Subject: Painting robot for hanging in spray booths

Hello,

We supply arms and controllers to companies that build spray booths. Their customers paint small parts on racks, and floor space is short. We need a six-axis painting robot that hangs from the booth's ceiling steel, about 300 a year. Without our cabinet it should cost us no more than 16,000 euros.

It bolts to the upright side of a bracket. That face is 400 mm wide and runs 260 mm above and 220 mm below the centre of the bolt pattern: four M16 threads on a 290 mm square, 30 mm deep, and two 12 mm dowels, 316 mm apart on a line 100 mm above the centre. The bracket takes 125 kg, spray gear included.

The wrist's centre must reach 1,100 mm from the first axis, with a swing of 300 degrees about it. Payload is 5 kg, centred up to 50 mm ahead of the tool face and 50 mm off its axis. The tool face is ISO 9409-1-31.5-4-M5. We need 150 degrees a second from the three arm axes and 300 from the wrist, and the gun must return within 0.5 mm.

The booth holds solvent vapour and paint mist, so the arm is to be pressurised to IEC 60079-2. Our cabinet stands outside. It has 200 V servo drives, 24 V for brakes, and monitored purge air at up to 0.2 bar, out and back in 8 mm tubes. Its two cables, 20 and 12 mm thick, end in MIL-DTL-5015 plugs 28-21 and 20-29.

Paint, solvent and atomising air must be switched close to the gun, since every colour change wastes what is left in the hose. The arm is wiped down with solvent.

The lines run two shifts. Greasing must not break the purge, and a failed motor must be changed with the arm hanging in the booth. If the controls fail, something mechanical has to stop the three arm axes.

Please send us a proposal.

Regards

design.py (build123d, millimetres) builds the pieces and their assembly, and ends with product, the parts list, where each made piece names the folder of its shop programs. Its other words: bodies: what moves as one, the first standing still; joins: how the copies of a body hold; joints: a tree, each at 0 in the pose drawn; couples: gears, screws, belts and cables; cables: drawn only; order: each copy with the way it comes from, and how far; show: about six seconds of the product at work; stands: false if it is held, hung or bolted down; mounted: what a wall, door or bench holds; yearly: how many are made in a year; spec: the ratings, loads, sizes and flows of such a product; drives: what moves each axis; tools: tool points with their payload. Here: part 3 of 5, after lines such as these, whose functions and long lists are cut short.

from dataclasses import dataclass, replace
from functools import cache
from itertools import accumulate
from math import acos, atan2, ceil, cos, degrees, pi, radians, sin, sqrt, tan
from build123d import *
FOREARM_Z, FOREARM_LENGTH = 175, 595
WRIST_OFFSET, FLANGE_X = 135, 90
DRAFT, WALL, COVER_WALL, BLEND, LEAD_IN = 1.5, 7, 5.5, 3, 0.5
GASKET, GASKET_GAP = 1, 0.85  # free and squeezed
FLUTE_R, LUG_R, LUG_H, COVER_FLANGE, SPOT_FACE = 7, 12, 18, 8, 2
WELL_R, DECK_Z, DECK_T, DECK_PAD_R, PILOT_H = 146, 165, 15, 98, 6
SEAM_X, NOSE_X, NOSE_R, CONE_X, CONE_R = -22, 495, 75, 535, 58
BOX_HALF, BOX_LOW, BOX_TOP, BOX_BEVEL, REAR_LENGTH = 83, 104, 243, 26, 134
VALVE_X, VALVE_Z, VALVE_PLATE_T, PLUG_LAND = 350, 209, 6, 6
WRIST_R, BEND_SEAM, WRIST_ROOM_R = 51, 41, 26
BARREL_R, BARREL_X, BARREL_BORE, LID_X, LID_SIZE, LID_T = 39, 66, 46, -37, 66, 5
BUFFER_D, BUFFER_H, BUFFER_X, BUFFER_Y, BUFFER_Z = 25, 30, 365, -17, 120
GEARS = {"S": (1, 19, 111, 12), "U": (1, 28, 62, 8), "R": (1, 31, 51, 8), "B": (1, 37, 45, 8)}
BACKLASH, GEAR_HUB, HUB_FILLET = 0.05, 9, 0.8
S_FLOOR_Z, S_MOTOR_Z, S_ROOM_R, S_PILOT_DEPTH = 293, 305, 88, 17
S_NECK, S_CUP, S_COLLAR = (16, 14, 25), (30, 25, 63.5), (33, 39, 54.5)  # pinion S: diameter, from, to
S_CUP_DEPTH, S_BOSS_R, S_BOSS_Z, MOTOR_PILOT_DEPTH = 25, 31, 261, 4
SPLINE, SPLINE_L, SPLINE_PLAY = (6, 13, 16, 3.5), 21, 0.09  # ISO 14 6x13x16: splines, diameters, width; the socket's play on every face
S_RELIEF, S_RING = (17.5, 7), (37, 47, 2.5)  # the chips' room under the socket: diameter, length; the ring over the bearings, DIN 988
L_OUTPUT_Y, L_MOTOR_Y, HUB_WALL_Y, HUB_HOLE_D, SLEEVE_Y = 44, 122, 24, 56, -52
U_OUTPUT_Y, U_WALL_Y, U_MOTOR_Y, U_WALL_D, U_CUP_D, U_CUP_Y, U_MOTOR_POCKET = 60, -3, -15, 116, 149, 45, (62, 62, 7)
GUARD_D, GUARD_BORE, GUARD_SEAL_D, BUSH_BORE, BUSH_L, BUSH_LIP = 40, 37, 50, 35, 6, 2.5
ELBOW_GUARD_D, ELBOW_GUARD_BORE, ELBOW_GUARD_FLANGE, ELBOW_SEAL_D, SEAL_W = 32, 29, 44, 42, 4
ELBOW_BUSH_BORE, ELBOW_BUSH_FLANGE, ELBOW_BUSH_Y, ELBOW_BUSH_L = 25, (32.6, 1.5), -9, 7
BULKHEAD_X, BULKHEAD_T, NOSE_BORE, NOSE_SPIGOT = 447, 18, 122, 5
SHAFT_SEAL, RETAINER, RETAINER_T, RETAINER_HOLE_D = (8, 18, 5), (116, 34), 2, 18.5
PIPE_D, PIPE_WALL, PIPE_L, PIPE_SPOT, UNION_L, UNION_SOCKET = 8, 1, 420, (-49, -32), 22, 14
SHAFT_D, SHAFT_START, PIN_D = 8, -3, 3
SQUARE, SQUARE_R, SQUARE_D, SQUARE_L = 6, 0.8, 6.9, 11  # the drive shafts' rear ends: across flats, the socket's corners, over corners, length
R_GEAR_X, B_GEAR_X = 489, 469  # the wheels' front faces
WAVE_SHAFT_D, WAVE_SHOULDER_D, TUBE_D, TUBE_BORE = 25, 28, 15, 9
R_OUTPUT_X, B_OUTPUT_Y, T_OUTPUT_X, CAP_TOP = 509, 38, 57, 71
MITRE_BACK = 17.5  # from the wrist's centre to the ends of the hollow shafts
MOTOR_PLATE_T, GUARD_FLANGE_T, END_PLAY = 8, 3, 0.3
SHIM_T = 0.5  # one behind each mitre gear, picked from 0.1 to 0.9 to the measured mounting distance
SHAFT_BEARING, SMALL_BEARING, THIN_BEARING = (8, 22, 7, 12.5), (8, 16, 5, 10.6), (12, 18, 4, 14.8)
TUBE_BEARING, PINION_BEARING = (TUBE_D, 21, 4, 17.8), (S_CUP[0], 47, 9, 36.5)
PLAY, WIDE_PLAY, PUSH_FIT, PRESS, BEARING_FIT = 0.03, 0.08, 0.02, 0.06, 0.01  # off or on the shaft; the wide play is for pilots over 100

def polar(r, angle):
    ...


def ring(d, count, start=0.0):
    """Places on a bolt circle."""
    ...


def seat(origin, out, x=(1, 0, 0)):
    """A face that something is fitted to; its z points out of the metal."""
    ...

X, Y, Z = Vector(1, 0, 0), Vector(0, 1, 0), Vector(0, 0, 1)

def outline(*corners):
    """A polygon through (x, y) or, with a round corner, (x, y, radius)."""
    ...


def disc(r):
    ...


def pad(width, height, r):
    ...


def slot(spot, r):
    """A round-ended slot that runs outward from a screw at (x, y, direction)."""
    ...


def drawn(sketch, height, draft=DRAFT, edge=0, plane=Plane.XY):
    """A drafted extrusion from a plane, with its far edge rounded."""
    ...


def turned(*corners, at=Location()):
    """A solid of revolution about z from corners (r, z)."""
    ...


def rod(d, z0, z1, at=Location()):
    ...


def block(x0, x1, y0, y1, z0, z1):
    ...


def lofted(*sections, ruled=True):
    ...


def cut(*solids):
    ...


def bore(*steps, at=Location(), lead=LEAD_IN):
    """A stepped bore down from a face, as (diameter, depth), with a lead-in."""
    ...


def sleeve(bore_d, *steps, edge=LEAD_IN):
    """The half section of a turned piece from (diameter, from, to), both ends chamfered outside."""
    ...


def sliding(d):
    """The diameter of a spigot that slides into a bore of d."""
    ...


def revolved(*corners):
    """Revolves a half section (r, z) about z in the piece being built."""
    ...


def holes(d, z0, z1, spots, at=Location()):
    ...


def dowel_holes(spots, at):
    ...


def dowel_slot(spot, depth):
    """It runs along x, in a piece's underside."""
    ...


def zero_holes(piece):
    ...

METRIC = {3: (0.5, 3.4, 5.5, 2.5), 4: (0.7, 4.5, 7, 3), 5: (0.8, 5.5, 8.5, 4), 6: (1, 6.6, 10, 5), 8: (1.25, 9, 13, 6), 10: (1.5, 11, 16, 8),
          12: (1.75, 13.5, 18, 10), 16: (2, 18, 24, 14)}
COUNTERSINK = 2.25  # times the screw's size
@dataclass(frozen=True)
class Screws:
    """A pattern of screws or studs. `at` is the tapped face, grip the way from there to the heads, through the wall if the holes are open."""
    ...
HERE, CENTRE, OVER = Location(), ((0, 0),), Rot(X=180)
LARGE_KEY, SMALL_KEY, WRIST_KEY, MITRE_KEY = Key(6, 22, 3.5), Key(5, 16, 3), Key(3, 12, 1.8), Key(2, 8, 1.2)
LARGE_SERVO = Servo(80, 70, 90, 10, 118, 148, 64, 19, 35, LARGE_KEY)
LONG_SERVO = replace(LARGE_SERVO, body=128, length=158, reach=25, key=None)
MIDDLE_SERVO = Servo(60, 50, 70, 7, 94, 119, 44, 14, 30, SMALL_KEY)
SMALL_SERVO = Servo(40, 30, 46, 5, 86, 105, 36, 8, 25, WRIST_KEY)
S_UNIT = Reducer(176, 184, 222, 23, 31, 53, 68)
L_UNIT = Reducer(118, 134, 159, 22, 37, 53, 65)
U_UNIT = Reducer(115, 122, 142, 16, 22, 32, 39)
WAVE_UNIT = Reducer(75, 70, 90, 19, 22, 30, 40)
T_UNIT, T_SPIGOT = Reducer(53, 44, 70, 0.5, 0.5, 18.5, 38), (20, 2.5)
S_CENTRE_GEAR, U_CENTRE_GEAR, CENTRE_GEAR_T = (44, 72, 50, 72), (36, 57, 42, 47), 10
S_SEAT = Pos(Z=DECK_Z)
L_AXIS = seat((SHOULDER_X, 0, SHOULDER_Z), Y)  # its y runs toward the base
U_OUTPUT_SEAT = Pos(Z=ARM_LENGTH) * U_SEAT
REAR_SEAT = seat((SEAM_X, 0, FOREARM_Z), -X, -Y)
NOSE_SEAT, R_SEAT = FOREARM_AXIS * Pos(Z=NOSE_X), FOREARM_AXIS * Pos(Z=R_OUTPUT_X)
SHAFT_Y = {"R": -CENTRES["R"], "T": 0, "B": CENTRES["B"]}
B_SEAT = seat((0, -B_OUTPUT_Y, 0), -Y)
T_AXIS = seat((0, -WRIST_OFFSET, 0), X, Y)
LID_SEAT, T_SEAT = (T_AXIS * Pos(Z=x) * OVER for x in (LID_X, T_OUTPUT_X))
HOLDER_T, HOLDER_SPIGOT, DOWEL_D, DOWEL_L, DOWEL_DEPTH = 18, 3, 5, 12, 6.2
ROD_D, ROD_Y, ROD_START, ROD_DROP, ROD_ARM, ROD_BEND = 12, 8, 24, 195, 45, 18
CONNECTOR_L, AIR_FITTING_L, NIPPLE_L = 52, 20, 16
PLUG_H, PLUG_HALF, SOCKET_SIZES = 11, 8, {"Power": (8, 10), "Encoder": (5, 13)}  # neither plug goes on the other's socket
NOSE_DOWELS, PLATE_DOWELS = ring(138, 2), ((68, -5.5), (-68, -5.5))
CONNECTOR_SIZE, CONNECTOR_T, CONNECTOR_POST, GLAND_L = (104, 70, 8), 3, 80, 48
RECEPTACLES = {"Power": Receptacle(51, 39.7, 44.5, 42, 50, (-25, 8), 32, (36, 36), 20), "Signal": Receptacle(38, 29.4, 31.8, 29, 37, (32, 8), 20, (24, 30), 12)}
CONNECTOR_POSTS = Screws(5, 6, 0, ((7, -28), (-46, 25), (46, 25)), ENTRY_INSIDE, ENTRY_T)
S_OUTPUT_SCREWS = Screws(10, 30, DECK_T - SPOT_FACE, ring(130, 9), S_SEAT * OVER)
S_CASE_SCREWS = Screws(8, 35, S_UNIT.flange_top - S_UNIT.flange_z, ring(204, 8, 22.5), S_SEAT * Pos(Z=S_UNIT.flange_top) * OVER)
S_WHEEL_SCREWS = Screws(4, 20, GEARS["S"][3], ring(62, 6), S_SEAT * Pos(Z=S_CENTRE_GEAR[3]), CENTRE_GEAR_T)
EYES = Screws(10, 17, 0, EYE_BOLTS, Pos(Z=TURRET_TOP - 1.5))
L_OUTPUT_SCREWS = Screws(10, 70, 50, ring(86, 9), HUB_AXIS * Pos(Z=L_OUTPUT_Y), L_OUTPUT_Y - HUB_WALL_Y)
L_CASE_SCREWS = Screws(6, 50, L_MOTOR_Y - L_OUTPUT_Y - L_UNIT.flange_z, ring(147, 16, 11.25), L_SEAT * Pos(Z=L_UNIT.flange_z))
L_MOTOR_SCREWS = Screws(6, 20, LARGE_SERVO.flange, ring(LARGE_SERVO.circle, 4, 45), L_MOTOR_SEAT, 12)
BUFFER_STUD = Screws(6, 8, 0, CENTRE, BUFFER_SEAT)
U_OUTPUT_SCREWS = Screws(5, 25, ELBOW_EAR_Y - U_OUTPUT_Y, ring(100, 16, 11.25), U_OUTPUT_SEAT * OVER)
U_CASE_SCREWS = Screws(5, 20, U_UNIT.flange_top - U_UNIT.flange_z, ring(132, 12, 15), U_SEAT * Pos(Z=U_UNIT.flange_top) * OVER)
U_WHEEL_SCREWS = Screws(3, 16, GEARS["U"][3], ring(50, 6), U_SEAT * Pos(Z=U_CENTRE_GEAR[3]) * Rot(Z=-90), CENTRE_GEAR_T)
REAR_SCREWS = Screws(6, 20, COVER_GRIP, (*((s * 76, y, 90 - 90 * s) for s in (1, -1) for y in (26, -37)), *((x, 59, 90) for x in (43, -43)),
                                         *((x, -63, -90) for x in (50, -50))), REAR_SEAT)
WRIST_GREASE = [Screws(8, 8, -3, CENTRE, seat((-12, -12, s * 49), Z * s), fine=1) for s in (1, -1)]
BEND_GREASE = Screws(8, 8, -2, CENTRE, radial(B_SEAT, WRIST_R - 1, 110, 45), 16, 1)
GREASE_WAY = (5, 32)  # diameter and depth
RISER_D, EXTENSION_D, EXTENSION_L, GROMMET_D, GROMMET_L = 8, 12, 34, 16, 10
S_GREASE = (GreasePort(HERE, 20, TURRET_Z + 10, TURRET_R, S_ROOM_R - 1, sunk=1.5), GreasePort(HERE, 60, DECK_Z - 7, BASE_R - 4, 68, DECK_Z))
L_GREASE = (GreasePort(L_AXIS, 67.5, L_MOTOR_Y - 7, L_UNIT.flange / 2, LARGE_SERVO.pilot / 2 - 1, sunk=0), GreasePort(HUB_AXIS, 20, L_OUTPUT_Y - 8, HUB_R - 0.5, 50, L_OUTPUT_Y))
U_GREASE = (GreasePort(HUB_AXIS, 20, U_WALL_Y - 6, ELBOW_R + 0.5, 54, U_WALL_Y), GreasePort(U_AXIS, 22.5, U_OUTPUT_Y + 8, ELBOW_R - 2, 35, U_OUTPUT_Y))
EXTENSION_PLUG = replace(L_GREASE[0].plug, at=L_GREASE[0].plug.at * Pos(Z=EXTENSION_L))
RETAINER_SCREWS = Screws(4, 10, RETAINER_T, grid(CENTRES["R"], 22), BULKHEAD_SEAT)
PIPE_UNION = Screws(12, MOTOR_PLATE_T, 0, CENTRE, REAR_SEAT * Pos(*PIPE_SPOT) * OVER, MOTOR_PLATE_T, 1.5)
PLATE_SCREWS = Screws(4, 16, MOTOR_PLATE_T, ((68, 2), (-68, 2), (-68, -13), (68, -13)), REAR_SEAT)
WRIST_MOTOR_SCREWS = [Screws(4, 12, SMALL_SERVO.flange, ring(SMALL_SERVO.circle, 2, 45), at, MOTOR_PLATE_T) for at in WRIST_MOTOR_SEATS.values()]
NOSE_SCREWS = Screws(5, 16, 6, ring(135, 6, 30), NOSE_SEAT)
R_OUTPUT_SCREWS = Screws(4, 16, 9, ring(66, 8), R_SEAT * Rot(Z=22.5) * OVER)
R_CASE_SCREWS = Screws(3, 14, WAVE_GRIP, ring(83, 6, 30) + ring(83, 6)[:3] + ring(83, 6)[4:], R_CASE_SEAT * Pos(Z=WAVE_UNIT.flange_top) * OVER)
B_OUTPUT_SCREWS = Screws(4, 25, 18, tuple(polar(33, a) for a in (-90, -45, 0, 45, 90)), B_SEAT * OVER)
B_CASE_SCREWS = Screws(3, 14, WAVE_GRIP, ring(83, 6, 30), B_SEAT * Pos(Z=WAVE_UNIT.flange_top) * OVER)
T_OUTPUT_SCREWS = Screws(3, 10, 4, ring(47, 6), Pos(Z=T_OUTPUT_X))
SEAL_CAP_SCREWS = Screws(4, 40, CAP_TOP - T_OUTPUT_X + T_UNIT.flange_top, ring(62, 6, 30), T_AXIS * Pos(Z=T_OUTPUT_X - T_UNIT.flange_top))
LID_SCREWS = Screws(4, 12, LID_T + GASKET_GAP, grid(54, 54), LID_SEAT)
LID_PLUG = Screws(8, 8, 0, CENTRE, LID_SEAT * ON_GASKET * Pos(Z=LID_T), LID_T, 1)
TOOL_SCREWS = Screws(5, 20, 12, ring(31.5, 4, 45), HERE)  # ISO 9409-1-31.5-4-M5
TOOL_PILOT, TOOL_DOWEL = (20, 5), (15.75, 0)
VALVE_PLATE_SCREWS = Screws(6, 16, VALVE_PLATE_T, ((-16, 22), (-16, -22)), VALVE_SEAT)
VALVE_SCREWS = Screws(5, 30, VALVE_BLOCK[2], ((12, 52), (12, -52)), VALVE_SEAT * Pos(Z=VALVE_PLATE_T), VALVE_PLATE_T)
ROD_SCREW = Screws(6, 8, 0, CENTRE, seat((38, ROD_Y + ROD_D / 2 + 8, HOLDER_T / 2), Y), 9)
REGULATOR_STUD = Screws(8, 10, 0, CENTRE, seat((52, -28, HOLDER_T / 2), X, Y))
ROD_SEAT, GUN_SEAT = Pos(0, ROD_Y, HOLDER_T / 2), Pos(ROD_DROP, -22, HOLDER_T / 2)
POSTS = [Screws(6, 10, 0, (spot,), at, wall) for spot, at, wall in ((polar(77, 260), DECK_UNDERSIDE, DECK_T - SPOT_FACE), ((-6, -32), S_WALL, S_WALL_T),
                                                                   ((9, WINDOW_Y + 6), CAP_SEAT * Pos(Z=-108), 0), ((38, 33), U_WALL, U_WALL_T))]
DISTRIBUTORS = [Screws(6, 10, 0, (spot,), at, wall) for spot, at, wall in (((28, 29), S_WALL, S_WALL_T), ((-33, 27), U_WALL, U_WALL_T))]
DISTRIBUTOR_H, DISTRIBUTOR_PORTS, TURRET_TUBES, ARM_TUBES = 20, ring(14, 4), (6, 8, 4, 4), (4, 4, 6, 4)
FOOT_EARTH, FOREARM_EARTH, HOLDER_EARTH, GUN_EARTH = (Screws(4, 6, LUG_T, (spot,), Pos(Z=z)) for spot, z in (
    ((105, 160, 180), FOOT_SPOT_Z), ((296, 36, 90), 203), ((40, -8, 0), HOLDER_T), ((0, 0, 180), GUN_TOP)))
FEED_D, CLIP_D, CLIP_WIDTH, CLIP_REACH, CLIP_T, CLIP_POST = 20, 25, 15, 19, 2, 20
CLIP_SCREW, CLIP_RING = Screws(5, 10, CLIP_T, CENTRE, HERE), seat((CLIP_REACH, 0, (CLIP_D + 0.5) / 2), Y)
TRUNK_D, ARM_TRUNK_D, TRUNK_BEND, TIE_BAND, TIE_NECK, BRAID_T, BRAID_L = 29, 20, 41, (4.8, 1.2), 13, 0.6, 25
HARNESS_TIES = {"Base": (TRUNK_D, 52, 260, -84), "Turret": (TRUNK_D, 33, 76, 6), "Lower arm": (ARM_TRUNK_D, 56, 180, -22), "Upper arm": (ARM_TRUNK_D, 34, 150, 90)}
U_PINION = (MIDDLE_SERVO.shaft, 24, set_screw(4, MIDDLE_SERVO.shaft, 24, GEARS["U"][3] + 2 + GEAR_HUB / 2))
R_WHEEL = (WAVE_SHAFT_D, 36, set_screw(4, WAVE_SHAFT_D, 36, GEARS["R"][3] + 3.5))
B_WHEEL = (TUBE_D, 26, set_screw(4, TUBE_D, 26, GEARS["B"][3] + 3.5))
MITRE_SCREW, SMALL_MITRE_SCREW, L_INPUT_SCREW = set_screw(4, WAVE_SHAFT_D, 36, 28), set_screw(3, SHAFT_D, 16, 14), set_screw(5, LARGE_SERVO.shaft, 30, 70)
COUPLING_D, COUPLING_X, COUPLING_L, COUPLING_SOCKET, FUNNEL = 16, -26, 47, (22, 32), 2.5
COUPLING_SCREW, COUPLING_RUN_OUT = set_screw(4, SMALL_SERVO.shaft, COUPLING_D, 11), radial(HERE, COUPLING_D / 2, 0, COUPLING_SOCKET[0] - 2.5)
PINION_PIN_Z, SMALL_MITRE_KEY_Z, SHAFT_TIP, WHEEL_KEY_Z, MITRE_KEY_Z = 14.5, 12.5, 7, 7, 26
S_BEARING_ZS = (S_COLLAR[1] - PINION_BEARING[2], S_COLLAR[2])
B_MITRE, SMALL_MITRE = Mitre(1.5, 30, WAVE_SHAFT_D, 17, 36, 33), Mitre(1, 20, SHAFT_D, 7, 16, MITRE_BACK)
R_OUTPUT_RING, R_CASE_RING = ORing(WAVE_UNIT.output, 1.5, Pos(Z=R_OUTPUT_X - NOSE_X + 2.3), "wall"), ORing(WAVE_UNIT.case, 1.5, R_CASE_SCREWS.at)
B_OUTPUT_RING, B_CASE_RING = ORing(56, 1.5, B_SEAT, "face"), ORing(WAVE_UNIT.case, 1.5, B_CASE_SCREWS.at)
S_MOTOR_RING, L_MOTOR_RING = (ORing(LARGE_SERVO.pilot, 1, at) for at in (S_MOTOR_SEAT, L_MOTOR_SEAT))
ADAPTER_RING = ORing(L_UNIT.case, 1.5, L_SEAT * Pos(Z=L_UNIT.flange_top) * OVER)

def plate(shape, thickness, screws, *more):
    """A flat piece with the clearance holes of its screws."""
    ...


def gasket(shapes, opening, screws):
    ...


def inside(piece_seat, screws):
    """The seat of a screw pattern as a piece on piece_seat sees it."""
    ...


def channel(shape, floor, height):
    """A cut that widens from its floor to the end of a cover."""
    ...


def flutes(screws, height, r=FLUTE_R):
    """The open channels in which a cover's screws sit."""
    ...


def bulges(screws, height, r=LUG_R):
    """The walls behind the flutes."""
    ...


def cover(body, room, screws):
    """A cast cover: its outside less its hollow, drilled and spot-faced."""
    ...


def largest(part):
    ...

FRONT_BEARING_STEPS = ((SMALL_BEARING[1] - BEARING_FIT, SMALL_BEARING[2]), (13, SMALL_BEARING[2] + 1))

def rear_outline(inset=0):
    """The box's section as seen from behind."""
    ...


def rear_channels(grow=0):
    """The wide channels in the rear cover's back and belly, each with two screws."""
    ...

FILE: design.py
def rear_cover_shapes():
    length, taper = REAR_LENGTH, REAR_LENGTH * tan(radians(DRAFT))
    sides = replace(REAR_SCREWS, spots=REAR_SCREWS.spots[:4])
    slope = lambda drop: drawn(outline((3 - drop, length + 5), (90, length + 5), (90, length - 66 - drop * 0.8)), 200, 0, plane=Plane.YZ.offset(-100))
    with BuildPart() as body:
        add(lofted(rear_outline(), Pos(Z=length) * rear_outline(taper)))
        cut(slope(0))
        fillet({edge for face in body.faces() if face.normal_at().Z > 0.5 for edge in face.edges()}, 4)
        cut(*flutes(sides, length), *(channel(shape, COVER_FLANGE + SPOT_FACE, length) for shape in rear_channels()))
    with BuildPart() as room:
        add(lofted(*(Pos(Z=length - drop) * rear_outline(COVER_WALL + inset) for drop, inset in ((length, 0), (COVER_WALL + 3, taper), (COVER_WALL, taper + 3)))))
        cut(slope(9))
        cut(*bulges(sides, length), *(drawn(shape, length, -DRAFT) for shape in rear_channels(5)))
    return body.part, largest(room), REAR_SCREWS


def make_rear_cover():
    return cover(*rear_cover_shapes())


def make_rear_gasket():
    with BuildSketch() as opening:
        add(rear_outline(WALL - 1))
        add([*rear_channels(5), *(slot(spot, LUG_R - 2) for spot in REAR_SCREWS.spots[:4])], mode=Mode.SUBTRACT)
    return gasket([rear_outline()], opening.sketch, REAR_SCREWS)


def motor_plate_outline():
    """Its tab holds the forearm's purge pipe."""
    half = ((61, -21, 3), (74, -18, 3), (74, 8, 3), (63, 12, 4), (61, 21, 3))
    x, y = PIPE_SPOT
    return outline(*half, *((-a, b, r) for a, b, r in half[::-1]), (x - 12, y - 12, 8), (x + 12, y - 12, 8), (x + 12, -21, 3))


def make_motor_plate():
    pilots = [bore((SMALL_SERVO.pilot, MOTOR_PLATE_T), at=inside(REAR_SEAT, s)) for s in WRIST_MOTOR_SCREWS]
    taps = [hole for s in (*WRIST_MOTOR_SCREWS, PIPE_UNION) for hole in s.tapped(inside(REAR_SEAT, s))]
    return plate(motor_plate_outline(), MOTOR_PLATE_T, PLATE_SCREWS, *pilots, *taps, *holes(DOWEL_D, -1, MOTOR_PLATE_T + 1, PLATE_DOWELS[:1]),
                 dowel_slot(PLATE_DOWELS[1], MOTOR_PLATE_T))


def make_purge_pipe():
    """It takes the air to the forearm's far end, 25 from the nearest shaft, and sags 0.25 for each g"""
    with BuildPart() as part:
        with BuildSketch():
            Circle(PIPE_D / 2)
            Circle(PIPE_D / 2 - PIPE_WALL, mode=Mode.SUBTRACT)
        extrude(amount=PIPE_L)
    return part.part


def make_bearing_retainer():
    """It keeps the outer rings of the three shafts' bearings on their shoulders"""
    with BuildSketch() as sketch:
        SlotOverall(*RETAINER)
        with Locations(*((y, 0) for y in SHAFT_Y.values())):
            Circle(RETAINER_HOLE_D / 2, mode=Mode.SUBTRACT)
    return plate(sketch.sketch, RETAINER_T, RETAINER_SCREWS)


def nose_cone_section():
    wall, length, spigot, hole = R_OUTPUT_X - NOSE_X, CONE_X - NOSE_X, sliding(NOSE_BORE) / 2, WAVE_SHOULDER_D / 2 + 2
    return ((hole, -NOSE_SPIGOT), (spigot - LEAD_IN, -NOSE_SPIGOT), (spigot, LEAD_IN - NOSE_SPIGOT), (spigot, 0), (NOSE_R - 0.5, 0), (NOSE_R - 0.5, 7), (CONE_R, length - 1), (CONE_R - 1, length),
            (47, length), (47, wall + 5), (WAVE_UNIT.output / 2 + LEAD_IN, wall + 5), (WAVE_UNIT.output / 2, wall + 5 - LEAD_IN), (WAVE_UNIT.output / 2, wall), (hole, wall))


def nose_pocket(spot):
    return Rot(Z=degrees(atan2(spot[1], spot[0]))) * Pos(76, 0) * pad(30, 24, 6)

def make_nose_cone():
    with BuildPart() as part:
        revolved(*nose_cone_section())
        cut(*(drawn(nose_pocket(spot), 40, 0, plane=Plane.XY.offset(NOSE_SCREWS.grip)) for spot in NOSE_SCREWS.spots))
        cut(*(bore(*FRONT_BEARING_STEPS, at=Pos(SHAFT_Y[axis], 0, -NOSE_SPIGOT) * OVER) for axis in "RB"))
        cut(*dowel_holes(NOSE_DOWELS[:1], OVER), dowel_slot(NOSE_DOWELS[1], DOWEL_DEPTH), *zero_holes("nose cone"))
        cut(R_OUTPUT_RING.groove(), *NOSE_SCREWS.passages(HERE), *R_OUTPUT_SCREWS.passages(inside(NOSE_SEAT, R_OUTPUT_SCREWS), 12))
    return part.part


# ---------------------------------------------------------------- wrist
WRIST_NECK = FOREARM_LENGTH - CONE_X - 1
WRIST_MOUTH = seat((-WRIST_NECK, 0, 0), -X, Y)
WRIST_STEPS = ((WAVE_UNIT.flange, R_OUTPUT_X + WAVE_UNIT.flange_top - CONE_X - 1), (WAVE_UNIT.case + 1, R_OUTPUT_X + WAVE_UNIT.length - CONE_X))


@cache
def wrist_body(stock=0):
    """A quarter bend from the roll seat to the bend seat."""
    with BuildPart() as part:
        for at, r, mouth, end, taper, edge in ((seat((0, 0, 0), X, -Y), WRIST_R + 2, WRIST_NECK, 42, 8, 42), (seat((0, 0, 0), Y, -X), WRIST_R, BEND_SEAM, 14, 9, 30)):
            add(turned((0, -mouth - stock), (r + taper * stock / (mouth + end), -mouth - stock), (r - taper, end, edge), (0, end), at=at))
    return part.part


@cache
def wrist_room():
    with BuildPart() as part:
        add(turned((0, -70), (WRIST_ROOM_R + 1, -70), (WRIST_ROOM_R + 1, 16, 20), (0, 16), at=seat((0, 0, 0), X, Y)))
        add(turned((0, -60), (WRIST_ROOM_R, -60), (WRIST_ROOM_R, 14, 20), (0, 14), at=seat((0, 0, 0), Y)))
    return part.part


def make_wrist_body():
    with BuildPart() as part:
        add(wrist_body())
        cut(wrist_room())
        cut(rod(2 * WRIST_R + 4, BEND_SEAM - B_OUTPUT_Y, 30, B_SEAT))
        cut(bore((WAVE_UNIT.output, BEND_SEAM - B_OUTPUT_Y), at=B_SEAT * Pos(Z=BEND_SEAM - B_OUTPUT_Y)))
        cut(bore(*WRIST_STEPS, at=WRIST_MOUTH))
        cut(R_CASE_RING.groove(), B_OUTPUT_RING.groove(), *zero_holes("wrist body"))
        cut(*(rod(GREASE_WAY[0], -GREASE_WAY[1], 0, plug.at) for plug in WRIST_GREASE))
        cut(*(hole for plug in WRIST_GREASE for hole in plug.tapped()))
        cut(*R_CASE_SCREWS.tapped(), *B_OUTPUT_SCREWS.passages(counterbore=80))
    return part.part


BEND_MOUTH = seat((0, -BEND_SEAM - 1, 0), Y)
BEND_STEPS = ((WAVE_UNIT.flange, B_OUTPUT_Y + WAVE_UNIT.flange_top - BEND_SEAM - 1), (WAVE_UNIT.case + 1, 47), (50, WRIST_OFFSET - BEND_SEAM - 11))
BARREL_STEPS = ((T_UNIT.flange, BARREL_X - T_OUTPUT_X + T_UNIT.flange_top), (BARREL_BORE, BARREL_X - LID_X + 1))


def lid_outline(size=LID_SIZE):
    """Square, with draft on the two sides that cross the parting."""
    h = size / 2
    return outline((h + 1, 0), (h, h, 6), (-h, h, 6), (-h - 1, 0), (-h, -h, 6), (h, -h, 6))


@cache
def bend_body(stock=0):
    with BuildPart() as part:
        add(turned((0, BEND_SEAM + 1 - stock), (WRIST_R, BEND_SEAM + 1 - stock), (WRIST_R - 1, 84, 70), (30, 126), (0, 126), at=seat((0, 0, 0), -Y)))
        add(turned((0, LID_X + 4), (28, LID_X + 4), (BARREL_R, LID_X + 22, 10), (BARREL_R, BARREL_X + stock), (0, BARREL_X + stock), at=T_AXIS))
        add(lofted(*(T_AXIS * Pos(Z=x) * lid_outline(size) for x, size in ((LID_X - stock, LID_SIZE), (LID_X + 17, LID_SIZE), (0, 48)))))
    return part.part


def make_bend_housing():
    with BuildPart() as part:
        add(bend_body())
        cut(LID_SEAT * block(-50, LID_SIZE / 2 + 2, -50, 50, 0, 15))
        cut(bore(*BEND_STEPS, at=BEND_MOUTH))
        cut(bore(*BARREL_STEPS, at=T_AXIS * Pos(Z=BARREL_X)), *zero_holes("bend housing"))
        cut(B_CASE_RING.groove(), *(hole for screws in BEND_TAPS for hole in screws.tapped()))
    return part.part


BEND_TAPS = (B_CASE_SCREWS, SEAL_CAP_SCREWS, LID_SCREWS, BEND_GREASE)


def make_wrist_lid():
    return plate(lid_outline(), LID_T, LID_SCREWS, *LID_SCREWS.countersunk(Pos(Z=-GASKET_GAP)), *LID_PLUG.tapped(Pos(Z=LID_T)))


def make_lid_gasket():
    return gasket([lid_outline()], disc(BARREL_BORE / 2), LID_SCREWS)


# ---------------------------------------------------------------- gears, shafts and tubes, all
def tooth_outline(module, teeth, cone=0):
    """Involute teeth of 20 degrees, the first on +x; a bevel gear's are those of its back cone."""
    k, pressure = cos(radians(cone)), radians(20)
    pitch_r = module * teeth / 2 / k
    base_r = pitch_r * cos(pressure)
    involute = lambda a: tan(a) - a

    def flank(tooth, hand, height):
        half = (pi * module / 2 - BACKLASH) / (2 * pitch_r) + involute(pressure) - involute(acos(min(1, base_r / (pitch_r + height))))
        r = (pitch_r + height) * k * (pitch_r / (pitch_r - height) if cone else 1)
        return polar(r, 360 * tooth / teeth + hand * degrees(half) / k)

    heights = (-1.25 * module, 0, module)
    with BuildSketch() as sketch:
        with BuildLine():
            for tooth in range(teeth):
                up, down = [flank(tooth, -1, h) for h in heights], [flank(tooth, 1, h) for h in heights[::-1]]
                ThreePointArc(*up)
                Line(up[-1], down[0])
                ThreePointArc(*down)
                Line(down[-1], flank(tooth + 1, -1, heights[0]))
        make_face()
    return sketch.sketch


def tip_d(axis, wheel):
    module, *teeth, _ = GEARS[axis]
    return module * (teeth[wheel] + 2)


def spur_gear(axis, wheel, bore_d, width, steps, *cuts, cup=0):
    """Teeth from z = 0 up, and the hub's steps as (diameter, from, to); cup: the depth of a blind bore."""
    with BuildPart() as part:
        extrude(tooth_outline(GEARS[axis][0], GEARS[axis][1 + wheel]), amount=width)
        for step in steps:
            add(rod(*step))
        solid = sorted(((tip_d(axis, wheel) - 4.5 * GEARS[axis][0], 0, width), *steps), key=lambda step: step[1])
        for (d0, start, z), (d1, _, end) in zip(solid, solid[1:]):
            if min(abs(d1 - d0) / 2, z - start, end - z) > 2 * HUB_FILLET:
                circles = part.edges().filter_by(GeomType.CIRCLE).filter_by_position(Axis.Z, z - 0.1, z + 0.1)
                fillet([e for e in circles if abs(2 * e.radius - min(d0, d1)) < 0.001], HUB_FILLET)
        low, high = solid[0][1], solid[-1][2]
        cut(bore((bore_d, cup or high - low), at=Pos(Z=high)))
        if not cup:
            cut(bore((bore_d, 1), at=Pos(Z=low) * OVER))
        cut(*cuts)
    return part.part


def pin_hole(z):
    return rod(PIN_D, -20, 20, seat((0, 0, z), X, Y))


def hub_gear_sizes(axis, wheel, sizes, *more):
    width = GEARS[axis][3] + (0 if wheel else 2)
    return axis, wheel, sizes[0], width, (*more, (sizes[1], width, width + GEAR_HUB))


def shaft_pinion_sizes(axis, front):
    """Its two necks lie between the inner rings of the shaft's bearings, and keep the shaft in its place."""
    width = GEARS[axis][3]
    return axis, False, SHAFT_D, width, ((10.4, front + END_PLAY + NOSE_SPIGOT - NOSE_X, 0), (16, width, 20), (12, 20, front - BULKHEAD_X))


S_JOURNALS = ((S_CUP[0] + BEARING_FIT, S_CUP[1], S_COLLAR[1]), (S_CUP[0] + BEARING_FIT, S_COLLAR[2], S_CUP[2]))
SPUR_SIZES = {"s_wheel": ("S", True, S_CENTRE_GEAR[2], GEARS["S"][3], ()), "s_pinion": ("S", False, SPLINE[1] + 2 * SPLINE_PLAY, S_NECK[1], (S_NECK, S_COLLAR, *S_JOURNALS)),
              "u_wheel": ("U", True, U_CENTRE_GEAR[2], GEARS["U"][3], ()), "u_pinion": hub_gear_sizes("U", False, U_PINION),
              "r_wheel": hub_gear_sizes("R", True, R_WHEEL), "r_pinion": shaft_pinion_sizes("R", R_GEAR_X),
              "b_wheel": hub_gear_sizes("B", True, B_WHEEL, (TUBE_BEARING[3] - 0.2, -3, 0)), "b_pinion": shaft_pinion_sizes("B", B_GEAR_X)}


def make_s_wheel():
    return spur_gear(*SPUR_SIZES["s_wheel"], *S_WHEEL_SCREWS.passages(HERE))


S_CUP_CONE = ((11, S_CUP[1]), (S_JOURNALS[0][0] / 2, S_BEARING_ZS[0]))  # room for the hob


def spline_outline(play=0):
    count, minor, major, width = SPLINE
    with BuildSketch() as sketch:
        with PolarLocations(major / 2, count):
            Rectangle(major / 2, width + 2 * play)
        Circle(major / 2 + play, mode=Mode.INTERSECT)
        Circle(minor / 2 + play)
    return sketch.sketch


def make_s_pinion():
    """It sits ahead of the motor's shaft on a cup, which runs in two bearings of its own. The shaft's spline floats in the cup's greased socket:
    its play takes up their 0.07 of offset, so the motor gives torque alone."""
    (r0, z0), (r1, z1) = S_CUP_CONE
    top = S_CUP[2]
    floor = top - S_CUP_DEPTH
    with BuildPart() as part:
        add(spur_gear(*SPUR_SIZES["s_pinion"], rod(S_RELIEF[0], floor, floor + S_RELIEF[1]), cup=S_CUP_DEPTH))
        cut(turned((r0, z0), (r1 + 1, z0), (r1 + 1, z1), (r1, z1)), turned((r1 - LEAD_IN, top), (r1 + LEAD_IN, top), (r1 + LEAD_IN, top - 2 * LEAD_IN)))
        extrude(Pos(Z=floor) * spline_outline(SPLINE_PLAY), amount=S_CUP_DEPTH, mode=Mode.SUBTRACT)
    return part.part


def make_u_wheel():
    return spur_gear(*SPUR_SIZES["u_wheel"], *U_WHEEL_SCREWS.passages(HERE))


def make_u_pinion():
    return spur_gear(*SPUR_SIZES["u_pinion"], SMALL_KEY.way(U_PINION[0], 0, MIDDLE_SERVO.reach), *U_PINION[2].tapped())


def make_r_wheel():
    return spur_gear(*SPUR_SIZES["r_wheel"], WRIST_KEY.way(R_WHEEL[0], -5, 20), *R_WHEEL[2].tapped())


def make_r_pinion():
    return spur_gear(*SPUR_SIZES["r_pinion"], pin_hole(PINION_PIN_Z))


def make_b_wheel():
    return spur_gear(*SPUR_SIZES["b_wheel"], WRIST_KEY.way(B_WHEEL[0], -5, 20), *B_WHEEL[2].tapped())


def make_b_pinion():
    return spur_gear(*SPUR_SIZES["b_pinion"], pin_hole(PINION_PIN_Z))


def turned_piece(section, *cuts):
    with BuildPart() as part:
        with BuildSketch(Plane.XZ):
            add(outline(*section))
        revolve(axis=Axis.Z)
        for solid in cuts:
            cut(solid)
    return part.part


def guard_section(d, bore_d, flange_d, length):
    """A flanged tube that leads the harness through a joint; both mouths are eased."""
    r = bore_d / 2
    return (*sleeve(bore_d + 1, (flange_d, 0, GUARD_FLANGE_T), (d, GUARD_FLANGE_T, length)), (r, length - LEAD_IN), (r, LEAD_IN))


BASE_TUBE_L, SLEEVE_L = S_MOTOR_Z + 1 - DECK_Z + GUARD_FLANGE_T, 22
R_INPUT_START = R_GEAR_X - GEARS["R"][3] - GEAR_HUB
R_INPUT_END, B_INPUT_END = R_OUTPUT_X + WAVE_UNIT.length, B_OUTPUT_Y + WAVE_UNIT.length
TUBE_START, TUBE_END = B_GEAR_X - GEARS["B"][3] - GEAR_HUB, FOREARM_LENGTH - MITRE_BACK
COLLAR_TOP, CAP_FOOT = T_OUTPUT_X + T_OUTPUT_SCREWS.grip, T_OUTPUT_X - T_UNIT.flange_z
TUBE_SHOULDER, TUBE_SEAT_R = FOREARM_LENGTH - B_MITRE.back, (SMALL_BEARING[1] - BEARING_FIT) / 2
# half sections (r, z); along the wrist's shafts z is the distance along their axes
SECTIONS = {
    "base_guard_tube": guard_section(GUARD_D, GUARD_BORE, GUARD_SEAL_D + PRESS, BASE_TUBE_L),
    "shoulder_sleeve": guard_section(GUARD_D + PRESS, GUARD_BORE, GUARD_SEAL_D - 1, SLEEVE_L),
    "elbow_guard_tube": guard_section(ELBOW_GUARD_D, ELBOW_GUARD_BORE, ELBOW_GUARD_FLANGE + PRESS, U_OUTPUT_Y + GUARD_FLANGE_T - U_WALL_Y + SEAL_W + 1),
    "elbow_bush": ((ELBOW_GUARD_BORE / 2, 0), (ELBOW_BUSH_FLANGE[0] / 2, 0), (ELBOW_BUSH_FLANGE[0] / 2, ELBOW_BUSH_FLANGE[1]), ((ELBOW_GUARD_BORE + PRESS) / 2, ELBOW_BUSH_FLANGE[1]),
                   *sleeve(ELBOW_BUSH_BORE + 2, (ELBOW_GUARD_BORE + PRESS, 0, ELBOW_BUSH_L), edge=0.2)[-3:], (ELBOW_BUSH_BORE / 2, ELBOW_BUSH_L - 3), (ELBOW_BUSH_BORE / 2, 3)),
    "coupling": (*sleeve(SHAFT_D + 2 * LEAD_IN, (COUPLING_D, 0, COUPLING_L))[:-1], (SHAFT_D / 2 + FUNNEL, COUPLING_L), (SHAFT_D / 2, COUPLING_L - FUNNEL),
                 *((d / 2, COUPLING_SOCKET[k]) for d, k in ((SHAFT_D, 1), (SQUARE, 1), (SQUARE, 0), (SHAFT_D, 0))), (SHAFT_D / 2, LEAD_IN)),
    "bend_tube": (*sleeve(TUBE_BORE, (TUBE_D - PUSH_FIT, TUBE_START, R_INPUT_END), (TUBE_BEARING[3] - 0.2, R_INPUT_END, R_INPUT_END + 2),
                          (WAVE_SHOULDER_D, R_INPUT_END + 2, TUBE_SHOULDER), (WAVE_SHAFT_D - PLAY, TUBE_SHOULDER, TUBE_END))[:-1],
                  (TUBE_SEAT_R + LEAD_IN, TUBE_END), (TUBE_SEAT_R, TUBE_END - LEAD_IN), (TUBE_SEAT_R, TUBE_END - SMALL_BEARING[2]),
                  (6.5, TUBE_END - SMALL_BEARING[2]), (6.5, TUBE_END - SMALL_BEARING[2] - 1), (TUBE_BORE / 2, TUBE_END - SMALL_BEARING[2] - 1)),
    "cross_shaft": sleeve(0, (SHAFT_D - PLAY, SHAFT_TIP, MITRE_BACK), (THIN_BEARING[0] - PUSH_FIT, MITRE_BACK, B_INPUT_END), (14, B_INPUT_END, WRIST_OFFSET - MITRE_BACK),
                          (SHAFT_D - PLAY, WRIST_OFFSET - MITRE_BACK, WRIST_OFFSET - SHAFT_TIP)),
    "tool_flange": (*sleeve(0, (T_SPIGOT[0] - PLAY, T_OUTPUT_X - T_SPIGOT[1], T_OUTPUT_X), (T_UNIT.output, T_OUTPUT_X, COLLAR_TOP), (GUARD_D, COLLAR_TOP, FLANGE_X))[:-1],
                    (TOOL_PILOT[0] / 2 + LEAD_IN, FLANGE_X), (TOOL_PILOT[0] / 2, FLANGE_X - LEAD_IN), (TOOL_PILOT[0] / 2, FLANGE_X - TOOL_PILOT[1]), (0, FLANGE_X - TOOL_PILOT[1])),
    "seal_cap": (*sleeve(T_UNIT.output + 2, (T_UNIT.flange - PLAY, CAP_FOOT, BARREL_X + 0.4), (2 * BARREL_R - 1, BARREL_X + 0.4, CAP_TOP))[:-1],
                 (GUARD_SEAL_D / 2 + 0.3, CAP_TOP), (GUARD_SEAL_D / 2, CAP_TOP - 0.3), (GUARD_SEAL_D / 2, CAP_TOP - SEAL_W), (23, CAP_TOP - SEAL_W),
                 (23, CAP_TOP - SEAL_W - 2), (T_UNIT.output / 2 + 1, CAP_TOP - SEAL_W - 2)),
}
TUBE_KEYS = (WRIST_KEY.at(TUBE_D, B_GEAR_X - WHEEL_KEY_Z), WRIST_KEY.at(WAVE_SHAFT_D, FOREARM_LENGTH - MITRE_KEY_Z))
CROSS_KEYS = [MITRE_KEY.at(SHAFT_D, z) for z in (SMALL_MITRE_KEY_Z, WRIST_OFFSET - SMALL_MITRE_KEY_Z)]
TWIST_KEY = MITRE_KEY.at(SHAFT_D, FOREARM_LENGTH - SMALL_MITRE_KEY_Z)
# the drive shafts: front end, and the pin of the pinion, if they carry one
DRIVE_SHAFTS = {"R": (NOSE_X, R_GEAR_X - PINION_PIN_Z), "B": (NOSE_X, B_GEAR_X - PINION_PIN_Z), "T": (FOREARM_LENGTH - SHAFT_TIP, None)}
TWIST_SEAT = (SHAFT_D + 0.007, TUBE_END - SMALL_BEARING[2], TUBE_END - END_PLAY)  # k5: the tight seat that keeps the twist shaft in its place


def make_base_guard_tube():
    return turned_piece(SECTIONS["base_guard_tube"])


def make_shoulder_sleeve():
    return turned_piece(SECTIONS["shoulder_sleeve"])


def make_elbow_guard_tube():
    return turned_piece(SECTIONS["elbow_guard_tube"])


def make_elbow_bush():
    """It lines the upper arm's mouth, which turns about the harness; both ends are flared, and the guard tube's end keeps its flange in."""
    return turned_piece(SECTIONS["elbow_bush"])


def make_coupling():
    """It is keyed to its motor. As the motor goes in, brake lifted, the funnel picks up the drive shaft, the bore carries it and the square socket drives it."""
    socket = drawn(pad(SQUARE, SQUARE, SQUARE_R), COUPLING_L, 0)
    run_out = rod(WRIST_KEY.run_out, -COUPLING_D / 2, 0, COUPLING_RUN_OUT)
    return turned_piece(SECTIONS["coupling"], socket, WRIST_KEY.way(SHAFT_D, -1, COUPLING_RUN_OUT.position.Z), run_out, *COUPLING_SCREW.tapped())


def shaft_section(axis):
    """The rear end is thinner than the lip of its seal, and a cone leads that on to the shaft."""
    end, r, neck, shoulder = DRIVE_SHAFTS[axis][0], (SHAFT_D - PUSH_FIT) / 2, SQUARE_D / 2, SHAFT_START + SQUARE_L
    d, z0, z1 = TWIST_SEAT
    tight = ((r, z0), (d / 2, z0), (d / 2, z1), (r, z1)) if axis == "T" else ()
    return ((0, SHAFT_START), (neck - 1, SHAFT_START), (neck, SHAFT_START + 1), (neck, shoulder + 1), (r, shoulder + 3), *tight, (r, end - LEAD_IN), (r - LEAD_IN, end), (0, end))


def drive_shaft(axis):
    flat = block((SQUARE - PLAY) / 2, SHAFT_D, -SQUARE / 2, SQUARE / 2, SHAFT_START - 1, SHAFT_START + SQUARE_L)
    pin_z = DRIVE_SHAFTS[axis][1]
    return turned_piece(shaft_section(axis), pin_hole(pin_z) if pin_z else TWIST_KEY * make_key(MITRE_KEY), *(Rot(Z=90 * k) * flat for k in range(4)))


def make_roll_shaft():
    return drive_shaft("R")


def make_bend_shaft():
    return drive_shaft("B")


def make_twist_shaft():
    return drive_shaft("T")


def make_bend_tube():
    return turned_piece(SECTIONS["bend_tube"], *(at * make_key(WRIST_KEY) for at in TUBE_KEYS))


def make_cross_shaft():
    return turned_piece(SECTIONS["cross_shaft"], *(at * make_key(MITRE_KEY) for at in CROSS_KEYS))


def make_seal_cap():
    return turned_piece(SECTIONS["seal_cap"], *SEAL_CAP_SCREWS.passages(inside(T_AXIS, SEAL_CAP_SCREWS)))


def make_tool_flange():  # ISO 9409-1-31.5-4-M5
    face = Pos(Z=FLANGE_X)
    return turned_piece(SECTIONS["tool_flange"], *T_OUTPUT_SCREWS.passages(), *TOOL_SCREWS.tapped(face), *dowel_holes([TOOL_DOWEL], face), *zero_holes("tool flange"))


ADAPTER_SEAT = L_AXIS * Pos(Z=L_MOTOR_Y)
ADAPTER_H, ADAPTER_WALL = L_MOTOR_Y - L_OUTPUT_Y - L_UNIT.flange_top, L_MOTOR_SCREWS.through
SECTIONS["motor_adapter"] = (*sleeve(L_UNIT.case + 2 * ADAPTER_RING.width, (L_UNIT.flange, -ADAPTER_H, 0))[:-1],
                             (LARGE_SERVO.pilot / 2 + L_MOTOR_RING.width, 0), (LARGE_SERVO.pilot / 2, -L_MOTOR_RING.width),
                             (LARGE_SERVO.pilot / 2, -ADAPTER_WALL), (L_UNIT.case / 2, -ADAPTER_WALL), (L_UNIT.case / 2, ADAPTER_RING.width - ADAPTER_H))


def make_motor_adapter():
    return turned_piece(SECTIONS["motor_adapter"], *L_CASE_SCREWS.passages(inside(ADAPTER_SEAT, L_CASE_SCREWS)),
                        *L_MOTOR_SCREWS.tapped(inside(ADAPTER_SEAT, L_MOTOR_SCREWS)), *(ADAPTER_SEAT.inverse() * hole for hole in L_GREASE[0].holes()))


# ---------------------------------------------------------------- paint equipment
def holder_outline():
    front, left = REGULATOR_STUD.at.position.X, ROD_SCREW.at.position.Y
    return outline((front, -2 * left, 4), (front, left, 4), (-left, left, 20), (-left, -left, 20), (left, -2 * left, 10))


def make_gun_holder():  # its spigot, dowel slot and screws: ISO 9409-1-31.5-4-M5
    with BuildPart() as part:
        extrude(holder_outline(), amount=HOLDER_T)
        add(rod(TOOL_PILOT[0] - PLAY, -HOLDER_SPIGOT, 0))
        cut(rod(ROD_D, ROD_START, ROD_DROP, ROD_SEAT * seat((0, 0, 0), X, Y)))
        cut(*TOOL_SCREWS.passages(counterbore=HOLDER_T), dowel_slot(TOOL_DOWEL, DOWEL_DEPTH), *ROD_SCREW.tapped(), *REGULATOR_STUD.tapped(), *HOLDER_EARTH.tapped())
    return part.part


def make_gun_rod():
    with BuildPart() as part:
        with BuildLine() as path:
            FilletPolyline((ROD_START, 0), (ROD_DROP, 0), (ROD_DROP, -ROD_ARM), radius=ROD_BEND)
        with BuildSketch(Plane.YZ.offset(ROD_START)):
            Circle(ROD_D / 2)
        sweep(path=path.line)
    return part.part


def make_valve_plate():
    shape = outline((-26, -32, 6), (-8, -32, 3), (-8, -61, 5), (32, -61, 5), (32, 61, 5), (-8, 61, 5), (-8, 32, 3), (-26, 32, 6))
    return plate(shape, VALVE_PLATE_T, VALVE_PLATE_SCREWS, *VALVE_SCREWS.tapped(Pos(Z=VALVE_PLATE_T)))


# ---------------------------------------------------------------- bought parts
def hexagon(flats, z0, z1):
    with BuildPart() as part:
        with BuildSketch(Plane.XY.offset(z0)):
            RegularPolygon(flats / 2, 6, major_radius=False)
        extrude(amount=z1 - z0)
    return part.part.solid()


def joined(*solids, less=()):
    with BuildPart() as part:
        for solid in solids:
            add(solid)
        for solid in less:
            cut(solid)
    return part.part


@cache
def make_screw(size, length):  # ISO 4762
    head, key = METRIC[size][2:]
    return turned_piece(sleeve(0, (size, -length, 0), (head, 0, size), edge=size / 10), hexagon(key, size * 0.45, size))


@cache
def make_countersunk_screw(size, length):  # ISO 10642
    r, head = size / 2, COUNTERSINK * size / 2
    return turned_piece(((0, -length), (0.8 * r, -length), (r, 0.2 * r - length), (r, r - head), (head, 0), (0, 0)), hexagon(METRIC[size][3] - 0.5, -0.45 * size, 0))


@cache
def make_set_screw(size, length):
    return turned_piece(sleeve(0, (size, -length, 0), edge=size / 10), hexagon(size / 2, -length * 0.4, 0))


def screwed(frame, screws, make=make_screw):
    """The copies of a screw pattern."""
    return [frame * place * make(screws.size, screws.length) for place in screws.heads()]


@cache
def make_pin(d, length):  # ISO 2338
    return turned_piece(sleeve(0, (d, 0, length), edge=d / 10))


def make_spring_pin(length):  # ISO 8752
    return turned_piece(sleeve(PIN_D - 1.2, (PIN_D + PRESS, 0, length), edge=0.3), block(0, PIN_D, -0.1, 0.1, 0, length))


def across(z, length):
    """Where a cross pin lies in a shaft."""
    return seat((-length / 2, 0, z), X, Y)


@cache
def make_ring(bore_d, d, width):
    return turned_piece(sleeve(bore_d, (d, 0, width), edge=min(0.2, width / 5)))


def bearing_rings(bore_d, d, width, inner_d):
    r, ridge = inner_d / 2, width / 4
    race = lambda gap: ((r + gap, 0), (r + gap, ridge), (r + gap - ridge / 3, width / 2), (r + gap, width - ridge), (r + gap, width))
    return turned_piece(((bore_d / 2, 0), *race(0), (bore_d / 2, width))), turned_piece(((d / 2, 0), *race(0.05), (d / 2, width)))


@cache
def make_seal(bore_d, d, width):
    """A rotary shaft seal; its lip is drawn a little into the shaft, and its rim into the seat."""
    r, rim = bore_d / 2, d / 2 + 0.1
    return turned_piece(((r + 0.8, 0), (rim, 0), (rim, width), (rim - 1, width), (rim - 1, 1.2), (r + 1.6, 1.2), (r + 1.2, width - 0.5), (r + 0.4, width - 0.5), (r - 0.15, width - 1.3)))


def make_o_ring(seal):
    return joined(Solid.make_torus((seal.d + seal.cord) / 2, seal.cord / 2))


@cache
def make_key(key):  # DIN 6885 A
    with BuildPart() as part:
        with BuildSketch():
            SlotOverall(key.length, key.width)
        extrude(amount=key.width)
    return part.part


@cache
def make_stator(motor):
    """Frame, brake and encoder of a servo motor, with two keyed sockets."""
    h, count = motor.square / 2, 2 if motor is SMALL_SERVO else 4
    hole = {LONG_SERVO: 6.6, LARGE_SERVO: 6.6, MIDDLE_SERVO: 5.5, SMALL_SERVO: 4.5}[motor]
    edge = (motor.circle / 2 - hole * 0.85) * sqrt(2) - h
    frame = outline(*((a * x, b * y, 2) for a, b in ((1, 1), (-1, 1), (-1, -1), (1, -1)) for x, y in ((h, edge), (edge, h))[::a * b]))
    with BuildPart() as part:
        extrude(pad(motor.square, motor.square, motor.square / 12), amount=motor.flange)
        extrude(frame, amount=motor.body)
        revolved(*sleeve(0, (motor.pilot - PLAY, -3, 1), (h, 1, motor.body), (motor.encoder, motor.body, motor.length), edge=0.3))
        add([place * socket_boss(kind) for place, kind in zip(motor.sockets(), SOCKET_SIZES)])
        cut(*holes(hole, -1, motor.flange, ring(motor.circle, count, 45)))
        cut(turned(*sleeve(0, (motor.shaft + 0.04, -4, 12), (motor.square * 0.5 + 1, 12, motor.body - 32), (motor.shaft + 0.04, motor.body - 32, motor.body + 1), edge=0.1)))
    return part.part


def socket_boss(kind, tight=0):
    """One corner is cut off as the key."""
    a, b = (size / 2 - tight for size in SOCKET_SIZES[kind])
    return drawn(outline((-a, -b), (a, -b), (a, b - 2), (a - 2, b), (-a, b)), 7, 0, plane=Plane.YZ.offset(-3))


@cache
def make_rotor(motor):
    d = motor.shaft - 0.02
    if motor.key:
        relief = motor.key_seat() * make_key(motor.key)
    else:
        relief = drawn(disc(motor.shaft) - spline_outline(), SPLINE_L + 1, 0, plane=Plane.XY.offset(-motor.reach - 1))
    return turned_piece(sleeve(0, (d, -motor.reach, 12.05), (motor.square * 0.5, 12.05, motor.body - 32.05), (d, motor.body - 32.05, motor.body)), relief)


@cache
def make_plug(kind):
    return joined(drawn(pad(SOCKET_SIZES[kind][0] + 4, 2 * PLUG_HALF, 1.5), PLUG_H, 0, 1, Plane.YZ), less=[socket_boss(kind, 0.04)])


def make_receptacle(kind):
    r = RECEPTACLES[kind]
    body = turned(*sleeve(0, (r.shell, -16, 1), (r.barrel, 1, r.thread().at.position.Z)))
    return joined(body, drawn(pad(r.flange, r.flange, 4), r.screws().grip, 0), less=r.screws().passages(HERE))


def make_cabinet_plug(kind):
    r = RECEPTACLES[kind]
    top = r.thread().at.position.Z
    return turned_piece(sleeve(0, (r.nut, top - r.thread().length, top + 8), (r.nut - 9, top + 8, CONNECTOR_L), edge=1), rod(r.barrel, 0, top))


def make_gland(kind):
    """It seals and clamps the cable's sheath, and its nut takes the conduit"""
    r = RECEPTACLES[kind]
    body, nut = r.flats
    return joined(Rot(Z=30) * make_fitting(r.gland_thread(), body, 8, body - 2, GLAND_L), Rot(Z=30) * hexagon(nut, GLAND_L - 19, GLAND_L - 3),
                  less=[rod(r.cable, -GLAND_L, GLAND_L)])


def spacer_thread(height):
    return Screws(CONNECTOR_POSTS.size, 10, 0, CENTRE, Pos(Z=height), 10)


@cache
def make_spacer(height):
    return joined(hexagon(8, 0, height), rod(CONNECTOR_POSTS.size, -CONNECTOR_POSTS.length, 0), less=spacer_thread(height).tapped())

def make_hose_clip():  # DIN 3016
    tab = drawn(Pos(CLIP_REACH / 2 - 3, 0) * pad(CLIP_REACH + 8, CLIP_WIDTH - 3, 3), CLIP_T, 0)
    return joined(tab, turned(*sleeve(0, (CLIP_D, -CLIP_WIDTH / 2, CLIP_WIDTH / 2)), at=CLIP_RING), less=[rod(FEED_D, -CLIP_WIDTH, CLIP_WIDTH, CLIP_RING), *CLIP_SCREW.passages()])


def tie_loop(d, tilt):
    """Where the harness runs through a tie."""
    return Pos(TIE_NECK + d / 2, 0) * Rot(X=tilt)


def make_harness_tie(link):
    """One loop goes round the post and one round the harness; the head lies between them."""
    (d, _, _, tilt), (width, t) = HARNESS_TIES[link], TIE_BAND
    loop = tie_loop(d, tilt)
    return joined(hexagon(10 + 2 * t, -width / 2, width / 2), rod(d + 2 * t, -width / 2, width / 2, loop), rod(width + 2, 3, TIE_NECK + t, seat((0, 0, 0), X, Y)),
                  less=[hexagon(10, -width, width), rod(d, -width, width, loop)])


def make_braid(d):
    """It is taped to the harness at both ends."""
    return make_ring(d, d + 2 * BRAID_T, BRAID_L)


EXTENSION_THREAD = replace(EXTENSION_PLUG, at=Pos(Z=EXTENSION_L))


def make_grease_extension():
    stud = L_GREASE[0].plug
    return joined(turned(*sleeve(0, (stud.size, -stud.length, 0), (EXTENSION_D, 0, EXTENSION_L))), hexagon(17, EXTENSION_L - 7, EXTENSION_L),
                  less=[rod(4, -stud.length, EXTENSION_L), *EXTENSION_THREAD.tapped()])


def make_pipe_union():
    return joined(make_fitting(PIPE_UNION, 17, 5, 13, UNION_L, 4), hexagon(14, UNION_L - 12, UNION_L - 1), less=[rod(PIPE_D - PRESS, UNION_L - UNION_SOCKET, UNION_L)])


def make_forearm_buffer():
    return joined(drawn(disc(BUFFER_D / 2), BUFFER_H, 0, 2), rod(BUFFER_STUD.size, -BUFFER_STUD.length, 0))


def make_bush():
    """It lines a mouth of the harness's way with a rounded lip."""
    r, lip, spigot = BUSH_BORE / 2, GUARD_D / 2 - 0.2, (GUARD_BORE + PRESS) / 2
    return turned_piece(((r, -BUSH_L), (spigot - 0.4, -BUSH_L), (spigot, 1 - BUSH_L), (spigot, 0), (lip, 0), (lip, BUSH_LIP), (r, BUSH_LIP, 2)))


def make_distributor(tubes):
    ports = [rod(d, DISTRIBUTOR_H - 12, DISTRIBUTOR_H, Pos(*spot)) for d, spot in zip(tubes, DISTRIBUTOR_PORTS)]
    return joined(make_fitting(DISTRIBUTORS[0], 24, 8, 23.8, DISTRIBUTOR_H), less=ports)


def carrier_steps(unit, core, mouth, play=0):
    return ((core + 2 * play, unit.case_z - 0.5, unit.flange_z - play), (core + 8 + 2 * play, unit.flange_z - play, unit.flange_top + play),
            ((mouth or core) + 2 * play, unit.flange_top + play, unit.length + 20 * play))


def reducer_case(unit, core, screws, mouth=None):
    section = sleeve(0, (sliding(unit.case), unit.case_z, unit.flange_z), (unit.flange - PLAY, unit.flange_z, unit.flange_top), (sliding(unit.case), unit.flange_top, unit.length))
    return turned_piece(section, turned(*sleeve(0, *carrier_steps(unit, core, mouth, PLAY), edge=0.1)), *holes(screws.clearance, unit.flange_z, unit.flange_top, screws.spots))


def reducer_output(unit, core, *cuts, mouth=None):
    return turned_piece(sleeve(0, (sliding(unit.output), 0, unit.case_z - 0.5), *carrier_steps(unit, core, mouth)), *cuts)


def centre_gear_room(sizes):
    bore_d, flange, spigot, face = sizes
    under = face - CENTRE_GEAR_T - PLAY
    return turned(*sleeve(0, (bore_d, -1, 15), (spigot + 2 + 2 * PLAY, 15, 22 - PLAY), (spigot + 9, 22 - PLAY, 30 + PLAY), (spigot + 2 + 2 * PLAY, 30 + PLAY, under), (flange + 1, under, face)))


def centre_gear(sizes, screws):
    bore_d, flange, spigot, face = sizes
    section = sleeve(bore_d, (spigot + 2, 16, 22), (spigot + 8, 22, 30), (spigot + 2, 30, face - CENTRE_GEAR_T), (flange, face - CENTRE_GEAR_T, face), (spigot - PLAY, face, face + 6))
    return turned_piece(section, *screws.tapped(Pos(Z=face)))


S_CORE, L_CORE, U_CORE, WAVE_CORE, WAVE_CAM = 150, 112, 94, 56, 49
WAVE_OUTPUT_TAPS = Screws(4, 16, 9, R_OUTPUT_SCREWS.spots, OVER)


def make_s_reducer():
    return (reducer_case(S_UNIT, S_CORE, S_CASE_SCREWS),
            reducer_output(S_UNIT, S_CORE, centre_gear_room(S_CENTRE_GEAR), *S_OUTPUT_SCREWS.tapped(OVER), S_GREASE[1].passage(S_SEAT, S_UNIT)),
            centre_gear(S_CENTRE_GEAR, S_WHEEL_SCREWS))


def make_l_reducer():
    d = LARGE_SERVO.shaft
    gear = turned_piece(sleeve(0, (18, 16, 34), (30, 34, 74)), bore((d, 34), at=Pos(Z=74)), LARGE_KEY.way(d, 42, 74), *L_INPUT_SCREW.tapped())
    return (reducer_case(L_UNIT, L_CORE, L_CASE_SCREWS),
            reducer_output(L_UNIT, L_CORE, bore((32, 33), (19, 51), at=Pos(Z=L_UNIT.length)), *L_OUTPUT_SCREWS.passages(HERE, 16),
                           L_GREASE[1].passage(L_OUTPUT_SCREWS.at, L_UNIT)), gear)


def make_u_reducer():
    return (reducer_case(U_UNIT, U_CORE, U_CASE_SCREWS),
            reducer_output(U_UNIT, U_CORE, centre_gear_room(U_CENTRE_GEAR), *U_OUTPUT_SCREWS.tapped(OVER), U_GREASE[1].passage(U_OUTPUT_SEAT, U_UNIT)),
            centre_gear(U_CENTRE_GEAR, U_WHEEL_SCREWS))


def make_wave_reducer():
    d = WAVE_SHOULDER_D + PLAY
    room = turned(*sleeve(0, (d, -1, 12 - PLAY), (37.5, 12 - PLAY, 19 + PLAY), (d + 1, 19 + PLAY, 22), (WAVE_CAM + 0.1, 22, WAVE_UNIT.length + 1), edge=0.1))
    spline = WAVE_CAM + 1.5
    return reducer_case(WAVE_UNIT, WAVE_CORE, R_CASE_SCREWS, spline), reducer_output(WAVE_UNIT, WAVE_CORE, room, *WAVE_OUTPUT_TAPS.tapped(), mouth=spline)


def make_wave_generator(start, shoulder, key_z, bearing):
    """Its hollow shaft has a keyed seat for a gear, and a bearing's seat in each end."""
    d = WAVE_SHOULDER_D - PLAY
    seats = [bore((bearing[1] - BEARING_FIT, bearing[2]), at=at) for at in (Pos(Z=WAVE_UNIT.length), Pos(Z=start) * OVER)]
    return turned_piece(sleeve(bearing[1] - 2, (WAVE_SHAFT_D - PLAY, start, shoulder), (d, shoulder, 12), (37, 12, 19), (d, 19, 32), (WAVE_CAM, 32, WAVE_UNIT.length)),
                        *seats, WRIST_KEY.at(WAVE_SHAFT_D, key_z) * make_key(WRIST_KEY))


def make_t_reducer():
    unit, shoulder = T_UNIT, T_OUTPUT_X - MITRE_BACK
    output = ((unit.output, 0, 4), (unit.output + 2, 4, 7), (unit.output, 7, 9), (37, 9, 17))
    shaft = ((14, 17, 24), (22, 24, 34), (14, 34, shoulder))
    rooms = [rod(d + 2 * PLAY, z0 - PLAY, z1 + PLAY) for d, z0, z1 in output + shaft]
    case = turned_piece(sleeve(0, (unit.flange - PLAY, unit.flange_z, unit.flange_top), (unit.case, unit.flange_top, 22), (30, 22, unit.length)), *rooms, *SEAL_CAP_SCREWS.passages(HERE))
    flexspline = turned_piece(sleeve(0, *output, edge=0.2), rod(35.6, 10, 18), bore((T_SPIGOT[0], T_SPIGOT[1] + 0.5), at=OVER), *T_OUTPUT_SCREWS.tapped(OVER))
    return case, flexspline, turned_piece(sleeve(0, (35.5, 11, 17), *shaft, (SHAFT_D - PLAY, shoulder, T_OUTPUT_X - SHAFT_TIP)),
                                          MITRE_KEY.at(SHAFT_D, T_OUTPUT_X - SMALL_MITRE_KEY_Z) * make_key(MITRE_KEY))


def make_mitre(gear, *cuts):
    heel = gear.module * gear.teeth / 2
    teeth = tooth_outline(gear.module, gear.teeth, 45)
    with BuildPart() as part:
        loft([Pos(Z=z) * teeth.scale(z / heel, about=(0, 0, 0)) for z in (gear.toe, heel)], ruled=True)
        cut(turned((heel - 1, heel + 1), (heel + 5, heel - 5), (heel + 5, heel + 1)))
        revolved(*sleeve(0, (gear.hub, heel - 0.2, gear.back - SHIM_T), edge=0.1))
        cut(rod(gear.bore, 0, gear.back + 1))
        cut(*cuts)
    return part.part


def make_eye_bolt():  # DIN 580
    return joined(turned(*sleeve(0, (EYES.size, -EYES.length, 0), (25, 0, 7), edge=1)), Solid.make_torus(17.5, 5, Plane((0, 0, 23), z_dir=(0, 1, 0))))


@cache
def make_harness_post(height):
    return joined(hexagon(10, 0, height), rod(POSTS[0].size, -POSTS[0].length, 0))
